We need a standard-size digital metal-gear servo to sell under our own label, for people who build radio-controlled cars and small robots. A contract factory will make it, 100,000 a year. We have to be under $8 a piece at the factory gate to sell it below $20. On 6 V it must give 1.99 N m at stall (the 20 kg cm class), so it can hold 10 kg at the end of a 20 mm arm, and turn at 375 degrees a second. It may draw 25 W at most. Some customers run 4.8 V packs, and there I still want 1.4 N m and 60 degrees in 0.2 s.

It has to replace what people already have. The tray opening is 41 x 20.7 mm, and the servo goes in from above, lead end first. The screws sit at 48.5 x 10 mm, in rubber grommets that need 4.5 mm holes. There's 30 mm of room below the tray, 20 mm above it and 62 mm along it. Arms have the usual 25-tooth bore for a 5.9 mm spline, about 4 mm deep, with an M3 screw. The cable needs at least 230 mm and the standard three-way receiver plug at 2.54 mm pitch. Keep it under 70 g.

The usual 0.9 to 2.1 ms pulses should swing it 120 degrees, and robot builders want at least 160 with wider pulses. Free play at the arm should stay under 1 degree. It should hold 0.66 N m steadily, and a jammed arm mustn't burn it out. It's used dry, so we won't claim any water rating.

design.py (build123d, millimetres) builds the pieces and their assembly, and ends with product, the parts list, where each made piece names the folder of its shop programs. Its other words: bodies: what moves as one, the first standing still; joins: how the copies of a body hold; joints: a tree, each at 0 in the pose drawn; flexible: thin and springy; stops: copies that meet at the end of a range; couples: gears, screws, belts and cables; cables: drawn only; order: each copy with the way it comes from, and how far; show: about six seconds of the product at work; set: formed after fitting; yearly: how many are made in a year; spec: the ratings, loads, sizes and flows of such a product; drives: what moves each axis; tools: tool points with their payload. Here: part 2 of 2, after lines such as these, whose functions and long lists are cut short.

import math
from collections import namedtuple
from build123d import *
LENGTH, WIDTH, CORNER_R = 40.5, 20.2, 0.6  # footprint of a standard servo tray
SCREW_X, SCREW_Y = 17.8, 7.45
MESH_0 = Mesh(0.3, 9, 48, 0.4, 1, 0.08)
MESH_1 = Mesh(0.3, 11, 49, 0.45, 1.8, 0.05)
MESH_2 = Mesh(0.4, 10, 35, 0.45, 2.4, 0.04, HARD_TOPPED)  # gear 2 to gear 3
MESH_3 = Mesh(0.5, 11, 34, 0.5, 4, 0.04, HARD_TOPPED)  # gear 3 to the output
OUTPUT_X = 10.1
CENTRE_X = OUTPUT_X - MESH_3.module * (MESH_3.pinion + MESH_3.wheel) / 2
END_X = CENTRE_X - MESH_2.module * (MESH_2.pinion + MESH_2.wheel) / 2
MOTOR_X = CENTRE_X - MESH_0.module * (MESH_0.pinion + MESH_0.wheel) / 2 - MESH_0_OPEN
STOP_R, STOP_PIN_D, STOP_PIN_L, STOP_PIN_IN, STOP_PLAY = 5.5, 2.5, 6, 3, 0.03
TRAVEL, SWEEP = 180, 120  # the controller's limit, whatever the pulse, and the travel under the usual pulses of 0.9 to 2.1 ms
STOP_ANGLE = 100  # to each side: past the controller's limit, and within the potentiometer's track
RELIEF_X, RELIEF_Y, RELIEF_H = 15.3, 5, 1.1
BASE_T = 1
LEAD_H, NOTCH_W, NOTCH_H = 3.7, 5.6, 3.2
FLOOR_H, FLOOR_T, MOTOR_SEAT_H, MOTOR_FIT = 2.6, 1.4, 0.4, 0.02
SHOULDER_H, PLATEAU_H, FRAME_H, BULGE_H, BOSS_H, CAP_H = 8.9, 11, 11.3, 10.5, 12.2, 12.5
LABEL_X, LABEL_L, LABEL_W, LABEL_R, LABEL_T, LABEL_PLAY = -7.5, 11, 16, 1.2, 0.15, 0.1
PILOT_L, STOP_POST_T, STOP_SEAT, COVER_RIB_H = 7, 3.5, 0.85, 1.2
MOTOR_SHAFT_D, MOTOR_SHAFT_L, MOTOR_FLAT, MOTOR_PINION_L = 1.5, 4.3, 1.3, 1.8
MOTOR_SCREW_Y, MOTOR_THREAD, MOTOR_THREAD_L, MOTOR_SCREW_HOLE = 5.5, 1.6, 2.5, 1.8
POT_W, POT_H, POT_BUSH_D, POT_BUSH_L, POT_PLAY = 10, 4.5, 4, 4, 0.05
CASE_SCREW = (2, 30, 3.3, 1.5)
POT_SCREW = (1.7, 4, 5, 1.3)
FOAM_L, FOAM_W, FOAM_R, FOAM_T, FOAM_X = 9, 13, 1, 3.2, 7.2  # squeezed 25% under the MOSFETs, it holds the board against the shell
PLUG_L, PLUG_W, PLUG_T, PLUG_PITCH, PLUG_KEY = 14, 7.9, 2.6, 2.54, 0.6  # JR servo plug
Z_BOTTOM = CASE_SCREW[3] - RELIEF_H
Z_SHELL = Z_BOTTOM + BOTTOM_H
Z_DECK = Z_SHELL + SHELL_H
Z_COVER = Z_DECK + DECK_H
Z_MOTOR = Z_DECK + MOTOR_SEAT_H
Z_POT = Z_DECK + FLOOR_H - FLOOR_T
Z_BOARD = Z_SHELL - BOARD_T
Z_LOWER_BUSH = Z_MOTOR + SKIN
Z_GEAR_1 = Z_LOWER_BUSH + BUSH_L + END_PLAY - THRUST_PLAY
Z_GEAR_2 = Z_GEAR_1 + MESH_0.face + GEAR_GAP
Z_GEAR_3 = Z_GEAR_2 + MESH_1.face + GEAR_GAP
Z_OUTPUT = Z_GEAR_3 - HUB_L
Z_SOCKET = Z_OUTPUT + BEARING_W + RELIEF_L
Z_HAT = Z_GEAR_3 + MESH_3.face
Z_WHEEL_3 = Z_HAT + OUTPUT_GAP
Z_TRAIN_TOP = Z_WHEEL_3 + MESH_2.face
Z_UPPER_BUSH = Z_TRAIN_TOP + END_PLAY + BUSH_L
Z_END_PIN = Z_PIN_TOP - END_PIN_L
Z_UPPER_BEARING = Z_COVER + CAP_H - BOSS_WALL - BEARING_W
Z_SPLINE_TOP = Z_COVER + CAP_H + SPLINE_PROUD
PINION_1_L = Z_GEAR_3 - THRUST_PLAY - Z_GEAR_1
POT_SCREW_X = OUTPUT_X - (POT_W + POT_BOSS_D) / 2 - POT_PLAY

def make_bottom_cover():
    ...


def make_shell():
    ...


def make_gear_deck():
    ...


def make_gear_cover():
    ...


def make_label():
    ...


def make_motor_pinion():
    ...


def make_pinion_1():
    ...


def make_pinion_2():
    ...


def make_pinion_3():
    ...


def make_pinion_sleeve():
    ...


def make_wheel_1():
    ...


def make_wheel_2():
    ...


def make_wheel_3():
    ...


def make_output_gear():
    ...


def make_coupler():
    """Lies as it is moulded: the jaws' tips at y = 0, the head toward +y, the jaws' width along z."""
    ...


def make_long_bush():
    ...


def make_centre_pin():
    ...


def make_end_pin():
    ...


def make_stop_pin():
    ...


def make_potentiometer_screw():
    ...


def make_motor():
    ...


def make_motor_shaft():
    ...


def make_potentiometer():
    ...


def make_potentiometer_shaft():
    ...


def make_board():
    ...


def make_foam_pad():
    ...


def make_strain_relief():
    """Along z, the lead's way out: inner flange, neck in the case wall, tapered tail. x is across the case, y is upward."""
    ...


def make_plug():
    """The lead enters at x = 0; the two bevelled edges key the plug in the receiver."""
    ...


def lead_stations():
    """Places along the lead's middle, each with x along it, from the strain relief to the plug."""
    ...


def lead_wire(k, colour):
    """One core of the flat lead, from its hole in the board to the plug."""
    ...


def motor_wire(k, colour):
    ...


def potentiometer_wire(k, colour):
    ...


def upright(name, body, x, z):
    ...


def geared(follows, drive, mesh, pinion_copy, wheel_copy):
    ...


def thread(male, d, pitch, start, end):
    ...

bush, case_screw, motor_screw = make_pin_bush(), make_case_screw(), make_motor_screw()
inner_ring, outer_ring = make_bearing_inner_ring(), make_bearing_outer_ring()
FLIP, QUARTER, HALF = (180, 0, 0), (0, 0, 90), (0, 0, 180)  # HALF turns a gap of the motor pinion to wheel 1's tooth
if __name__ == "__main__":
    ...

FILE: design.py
    assembly = Compound(children=[
        Location((0, 0, Z_BOTTOM)) * make_bottom_cover(),  # Bottom cover-1
        Location((0, 0, Z_SHELL)) * make_shell(),  # Shell-1
        Location((0, 0, Z_DECK)) * make_gear_deck(),  # Gear deck-1
        Location((0, 0, Z_COVER)) * make_gear_cover(),  # Gear cover-1
        Location((LABEL_X, 0, Z_COVER + PLATEAU_H)) * make_label(),  # Label-1
        *[Location((x, y, Z_BOTTOM + RELIEF_H), FLIP) * case_screw for x in (-SCREW_X, SCREW_X) for y in (-SCREW_Y, SCREW_Y)],  # Case screw
        Location((MOTOR_X, 0, Z_MOTOR)) * make_motor(),  # Motor-1
        Location((MOTOR_X, 0, Z_MOTOR), HALF) * make_motor_shaft(),  # Motor shaft-1
        Location((MOTOR_X, 0, Z_MOTOR + MOTOR_SHAFT_L - MOTOR_PINION_L), HALF) * make_motor_pinion(),  # Motor pinion-1
        *[Location((MOTOR_X, y, Z_DECK + FLOOR_H)) * motor_screw for y in (-MOTOR_SCREW_Y, MOTOR_SCREW_Y)],  # Motor screw
        Location((CENTRE_X, 0, Z_GEAR_1)) * make_wheel_1(),  # Wheel 1-1
        Location((CENTRE_X, 0, Z_GEAR_1 + PINION_1_L), FLIP) * make_pinion_1(),  # Pinion 1-1
        Location((END_X, 0, Z_GEAR_2)) * make_wheel_2(),  # Wheel 2-1
        Location((END_X, 0, Z_TRAIN_TOP), FLIP) * make_pinion_2(),  # Pinion 2-1
        Location((CENTRE_X, 0, Z_WHEEL_3)) * make_wheel_3(),  # Wheel 3-1
        Location((CENTRE_X, 0, Z_GEAR_3)) * make_pinion_3(),  # Pinion 3-1
        Location((CENTRE_X, 0, Z_GEAR_3)) * make_pinion_sleeve(),  # Pinion sleeve-1
        Location((OUTPUT_X, 0, Z_OUTPUT), QUARTER) * make_output_gear(),  # Output gear-1
        Location(Plane.YZ.offset(OUTPUT_X)) * Pos(0, Z_SOCKET) * make_coupler(),  # Coupler-1
        Location((OUTPUT_X + STOP_R, 0, Z_HAT - STOP_PIN_IN)) * make_stop_pin(),  # Stop pin-1
        Location((CENTRE_X, 0, Z_LOWER_BUSH)) * make_centre_pin(),  # Centre pin-1
        Location((END_X, 0, Z_END_PIN)) * make_end_pin(),  # End pin-1
        Location((CENTRE_X, 0, Z_LOWER_BUSH)) * bush,  # Pin bush-1
        Location((END_X, 0, Z_UPPER_BUSH), FLIP) * bush,  # Pin bush-2
        Location((CENTRE_X, 0, Z_UPPER_BUSH), FLIP) * make_long_bush(),  # Long bush-1
        *[Location((OUTPUT_X, 0, z)) * inner_ring for z in (Z_OUTPUT, Z_UPPER_BEARING)],  # Bearing inner ring
        *[Location((OUTPUT_X, 0, z)) * outer_ring for z in (Z_OUTPUT, Z_UPPER_BEARING)],  # Bearing outer ring
        Location((OUTPUT_X, 0, Z_POT)) * make_potentiometer(),  # Potentiometer-1
        Location((OUTPUT_X, 0, Z_POT)) * make_potentiometer_shaft(),  # Potentiometer shaft-1
        Location((POT_SCREW_X, 0, Z_POT - POT_H), FLIP) * make_potentiometer_screw(),  # Potentiometer screw-1
        Location((0, 0, Z_BOARD)) * make_board(),  # Board-1
        Location((FOAM_X, 0, Z_BOTTOM + BASE_T)) * make_foam_pad(),  # Foam pad-1
        Location(Plane((LENGTH / 2, 0, Z_BOTTOM + LEAD_H), x_dir=(0, 1, 0), z_dir=(1, 0, 0))) * make_strain_relief(),  # Strain relief-1
        lead_stations()[-1] * Pos(0, 0, -PLUG_T / 2) * make_plug(),  # Plug-1
    ])

MOTOR = "brushed iron-core DC motor 17 x 18.5, 6 V, 18500 rpm, 13 mN m and 4.5 A at stall, D shaft 1.5, 2 x M1.6 at 11"
POTENTIOMETER = "servo potentiometer 10 mm, 5k linear over 220 degrees, chamfered two-flat shaft 3"
BEARING = "ball bearing MR106, open, 6 x 10 x 2.5"
CASE_PLASTIC = {"material": "PA6-GF30", "finish": "#38383a plastic"}
BRONZE = {"material": "phosphor bronze", "finish": "bronze"}
BRASS = {"material": "brass C360", "finish": "brass"}
GEAR_STEEL = {"material": "case-hardening steel 16MnCr5", "finish": "steel"}
STALL_TORQUE, SPEED = 1.99, 375  # N m and degrees a second at 6 V
ABOVE, BELOW = [0, 0, 1], [0, 0, -1]

product = {
    "name": "Digital metal gear servo 6221MG",
    "yearly": 100000,
    "pieces": {
        "Bottom cover": {"folder": "bottom_cover", **CASE_PLASTIC},
        "Shell": {"folder": "shell", "material": "aluminium 6063-T6", "finish": "#dc2a2c anodised aluminium"},
        "Gear deck": {"folder": "gear_deck", **CASE_PLASTIC},
        "Gear cover": {"folder": "gear_cover", **CASE_PLASTIC},
        "Label": {"folder": "label", "material": "PET", "finish": "#f0645a plastic"},
        "Motor pinion": {"folder": "motor_pinion", **BRASS},
        "Wheel 1": {"folder": "wheel_1", **BRASS},
        "Wheel 2": {"folder": "wheel_2", **BRASS},
        "Wheel 3": {"folder": "wheel_3", **GEAR_STEEL},
        "Pinion 1": {"folder": "pinion_1", **BRONZE, "set": True},
        "Pinion 2": {"folder": "pinion_2", **GEAR_STEEL, "set": True},
        "Pinion 3": {"folder": "pinion_3", **GEAR_STEEL, "set": True},
        "Pinion sleeve": {"folder": "pinion_sleeve", **BRONZE},
        "Output gear": {"folder": "output_gear", "material": "sintered steel", "finish": "steel"},
        "Coupler": {"folder": "coupler", "material": "acetal (POM)", "finish": "white plastic", "flexible": True},
        "Pin bush": {"folder": "pin_bush", **BRASS},
        "Long bush": {"folder": "long_bush", **BRASS},
        "Board": {"folder": "board", "material": "FR4", "finish": "green"},
        "Foam pad": {"folder": "foam_pad", "material": "foam", "finish": "black foam"},
        "Strain relief": {"folder": "strain_relief", "material": "rubber NBR", "finish": "black rubber"},
        "Motor": {"bought": MOTOR, "material": "steel", "finish": "zinc steel", "grams": 18.5,
                  "threads": [thread(False, MOTOR_THREAD, 0.35, (0, y, 0), (0, y, -MOTOR_THREAD_L)) for y in (-MOTOR_SCREW_Y, MOTOR_SCREW_Y)]},
        "Motor shaft": {"bought": MOTOR, "material": "steel", "finish": "steel", "grams": 0.3},
        "Potentiometer": {"bought": POTENTIOMETER, "material": "PBT-GF30", "finish": "black plastic", "grams": 0.9},
        "Potentiometer shaft": {"bought": POTENTIOMETER, "material": "brass", "finish": "brass", "grams": 0.6},
        "Bearing inner ring": {"bought": BEARING, "material": "bearing steel", "finish": "steel", "grams": 0.25},
        "Bearing outer ring": {"bought": BEARING, "material": "bearing steel", "finish": "steel", "grams": 0.35},
        "Centre pin": {"bought": "hardened dowel pin 2 m6 x 15, ends as ISO 8734", "material": "hardened steel, 60 HRC", "finish": "ground steel", "grams": 0.37},
        "End pin": {"bought": "hardened dowel pin 2 m6 x 10, ISO 8734", "material": "hardened steel, 60 HRC", "finish": "ground steel", "grams": 0.25},
        "Stop pin": {"bought": "hardened dowel pin 2.5 x 6, ISO 8734", "material": "hardened steel, 60 HRC", "finish": "ground steel", "grams": 0.23},
        "Case screw": {"bought": "thread-forming pan head screw 2 x 30, cross recess PH0", "material": "steel", "finish": "blackened steel", "grams": 0.7,
                       "threads": [thread(True, CASE_SCREW[0], -0.6, (0, 0, -CASE_SCREW[1] + PILOT_L), (0, 0, -CASE_SCREW[1]))]},
        "Motor screw": {"bought": "ISO7045 M1.6x4"},
        "Potentiometer screw": {"bought": "thread-forming washer head screw 1.7 x 4, cross recess PH0", "material": "steel", "finish": "zinc steel", "grams": 0.2,
                                "threads": [thread(True, POT_SCREW[0], -0.5, (0, 0, 0), (0, 0, -POT_SCREW[1]))]},
        "Plug": {"bought": "JR plug, 3 gold-plated sockets at 2.54, 6 V, 3 A steady and 5 A for seconds, on its 265 mm 22 AWG supply and signal lead", "material": "PBT-GF30", "finish": "black plastic", "grams": 0.5},
    },
    "bodies": {
        "case": ["Bottom cover-1"],
        "output": ["Output gear-1", "Stop pin-1", "Coupler-1", "Bearing outer ring-1", "Bearing inner ring-2", "Potentiometer shaft-1"],
        "gear 3": ["Wheel 3-1", "Pinion 3-1", "Pinion sleeve-1"],
        "gear 2": ["Wheel 2-1", "Pinion 2-1"],
        "gear 1": ["Wheel 1-1", "Pinion 1-1"],
        "rotor": ["Motor shaft-1", "Motor pinion-1"],
    },
    "joins": [
        ["Motor pinion-1", "Motor shaft-1", "glue"],  # retaining compound, and the flat carries the torque: a press fit would split the thin rim
        *[[f"Pinion {k}-1", f"Wheel {k}-1", "stake"] for k in (1, 2, 3)],  # the stub's teeth carry the torque
        ["Pinion sleeve-1", "Pinion 3-1", "glue"],  # retaining compound: a press fit would close the thin sleeve on its pin
        ["Stop pin-1", "Output gear-1", "glue"],  # retaining compound: a press fit would strain the hardened rim
        ["Coupler-1", "Output gear-1", "press"],
        ["Coupler-1", "Potentiometer shaft-1", "clamp"],
        ["Bearing outer ring-1", "Output gear-1", "press"],
        ["Bearing outer ring-2", "Gear cover-1", "press"],  # also trapped by the output gear's collar
        ["End pin-1", "Gear deck-1", "press"],
        ["Pin bush-1", "Gear deck-1", "press"],
        ["Pin bush-2", "Gear cover-1", "press"],
        ["Long bush-1", "Gear cover-1", "press"],
        ["Motor-1", "Shell-1", "glue"],  # heat-conducting silicone makes the shell the motor's heat sink
        ["Label-1", "Gear cover-1", "glue"],  # self-adhesive, as is the pad
        ["Foam pad-1", "Bottom cover-1", "glue"],
    ],
    "joints": [
        {**upright("output", "output", OUTPUT_X, Z_UPPER_BEARING), "range": [-TRAVEL / 2, TRAVEL / 2]},
        upright("gear 3", "gear 3", CENTRE_X, Z_WHEEL_3),
        upright("gear 2", "gear 2", END_X, Z_HAT),
        upright("gear 1", "gear 1", CENTRE_X, Z_GEAR_1),
        upright("rotor", "rotor", MOTOR_X, Z_MOTOR),
    ],
    "stops": [{"joint": "output", "at": side * STOP_ANGLE, "between": ["Stop pin-1", "Gear cover-1"]} for side in (-1, 1)],
    "couples": [
        geared("gear 3", "output", MESH_3, "Pinion 3-1", "Output gear-1"),
        geared("gear 2", "gear 3", MESH_2, "Pinion 2-1", "Wheel 3-1"),
        geared("gear 1", "gear 2", MESH_1, "Pinion 1-1", "Wheel 2-1"),
        geared("rotor", "gear 1", MESH_0, "Motor pinion-1", "Wheel 1-1"),
    ],
    "drives": [{"joint": "output", "by": ["Motor-1", "Motor shaft-1"], "rated": round(STALL_TORQUE / 3, 2), "peak": STALL_TORQUE, "speed": SPEED, "brake": False}],
    "tools": [{"on": "Output gear-1", "at": [OUTPUT_X, 0, Z_SPLINE_TOP], "payload_kg": 10}],
    # Rails. VIN: 4.8 to 6 V, 4.1 A at stall, from the receiver by the lead's red core (brown is ground), to J1.
    #   +3V3: regulator U2 on the board, 10 mA, for the controller U1 and the potentiometer.
    # Motor: H-bridge Q1 to Q4 (5 A and more), by two 24 AWG wires from M1's holes.
    # Potentiometer: U1's analogue input, by three wires from RV1's holes. Command: U1's timer input, by the lead's orange core.
    "cables": [
        lead_wire(-1, "orange"), lead_wire(0, "red"), lead_wire(1, "brown"),
        motor_wire(-1, "red"), motor_wire(1, "black"),
        potentiometer_wire(-1, "red"), potentiometer_wire(0, "yellow"), potentiometer_wire(1, "black"),
    ],
    "order": [
        {"put": ["Gear deck-1"]},
        {"put": ["Pin bush-1"], "from": ABOVE, "travel": 12},
        {"group": "motor", "steps": [{"put": ["Motor-1", "Motor shaft-1"]}, {"put": ["Motor pinion-1"], "from": ABOVE, "travel": 6}]},
        {"put": ["@motor"], "from": BELOW, "travel": 12},
        {"put": ["Motor screw-1", "Motor screw-2"], "from": ABOVE, "travel": 14},
        {"put": ["Potentiometer-1", "Potentiometer shaft-1"], "from": BELOW, "travel": 32},
        {"put": ["Potentiometer screw-1"], "from": BELOW, "travel": 22},
        {"put": ["Centre pin-1", "End pin-1"], "from": ABOVE, "travel": 15},
        {"group": "gear 1", "steps": [{"put": ["Wheel 1-1"]}, {"put": ["Pinion 1-1"], "from": ABOVE, "travel": 5}]},
        {"put": ["@gear 1"], "from": ABOVE, "travel": 15},
        {"group": "gear 2", "steps": [{"put": ["Wheel 2-1"]}, {"put": ["Pinion 2-1"], "from": ABOVE, "travel": 5}]},
        {"put": ["@gear 2"], "from": ABOVE, "travel": 15},
        {"group": "output", "steps": [{"put": ["Output gear-1"]}, {"put": ["Stop pin-1"], "from": ABOVE, "travel": 15},
                                      {"put": ["Coupler-1"], "from": BELOW, "travel": 9},
                                      {"put": ["Bearing outer ring-1", "Bearing inner ring-1"], "from": BELOW, "travel": 5}]},
        {"put": ["@output"], "from": ABOVE, "travel": 15},
        {"group": "gear 3", "steps": [{"put": ["Wheel 3-1"]}, {"put": ["Pinion 3-1"], "from": BELOW, "travel": 5},
                                      {"put": ["Pinion sleeve-1"], "from": ABOVE, "travel": 9}]},
        {"put": ["@gear 3"], "from": ABOVE, "travel": 20},
        {"group": "cover", "steps": [{"put": ["Gear cover-1"]}, {"put": ["Pin bush-2", "Long bush-1"], "from": BELOW, "travel": 14},
                                     {"put": ["Bearing outer ring-2", "Bearing inner ring-2"], "from": BELOW, "travel": 14}]},
        {"put": ["@cover"], "from": ABOVE, "travel": 20},
        {"put": ["Shell-1"], "from": BELOW, "travel": 22},
        # the board comes with its lead and five wires soldered on; these go to motor and potentiometer before the case is shut
        {"group": "bottom", "steps": [{"put": ["Bottom cover-1"]}, {"put": ["Foam pad-1"], "from": ABOVE, "travel": 8},
                                      {"put": ["Board-1", "Strain relief-1"], "from": ABOVE, "travel": 8}]},
        {"put": ["@bottom"], "from": BELOW, "travel": 10},
        {"put": [f"Case screw-{k}" for k in (1, 2, 3, 4)], "from": BELOW, "travel": 33},
        {"put": ["Label-1"], "from": ABOVE, "travel": 10},
        {"put": ["Plug-1"], "from": ABOVE, "travel": 45},
    ],
    "show": [
        {"move": {"output": SWEEP / 2}, "seconds": 1},
        {"move": {"output": -SWEEP / 2}, "seconds": 1.6},
        {"move": {"output": -SWEEP / 4}, "seconds": 0.6},
        {"move": {"output": SWEEP / 4}, "seconds": 0.9},
        {"move": {"output": SWEEP / 2}, "seconds": 0.6},
        {"move": {"output": 0}, "seconds": 1.3},
    ],
    "spec": {"grams": 62, "volts": 6, "watts": 25, "loads": [{"joint": "output", "newton_metres": STALL_TORQUE}]},
}
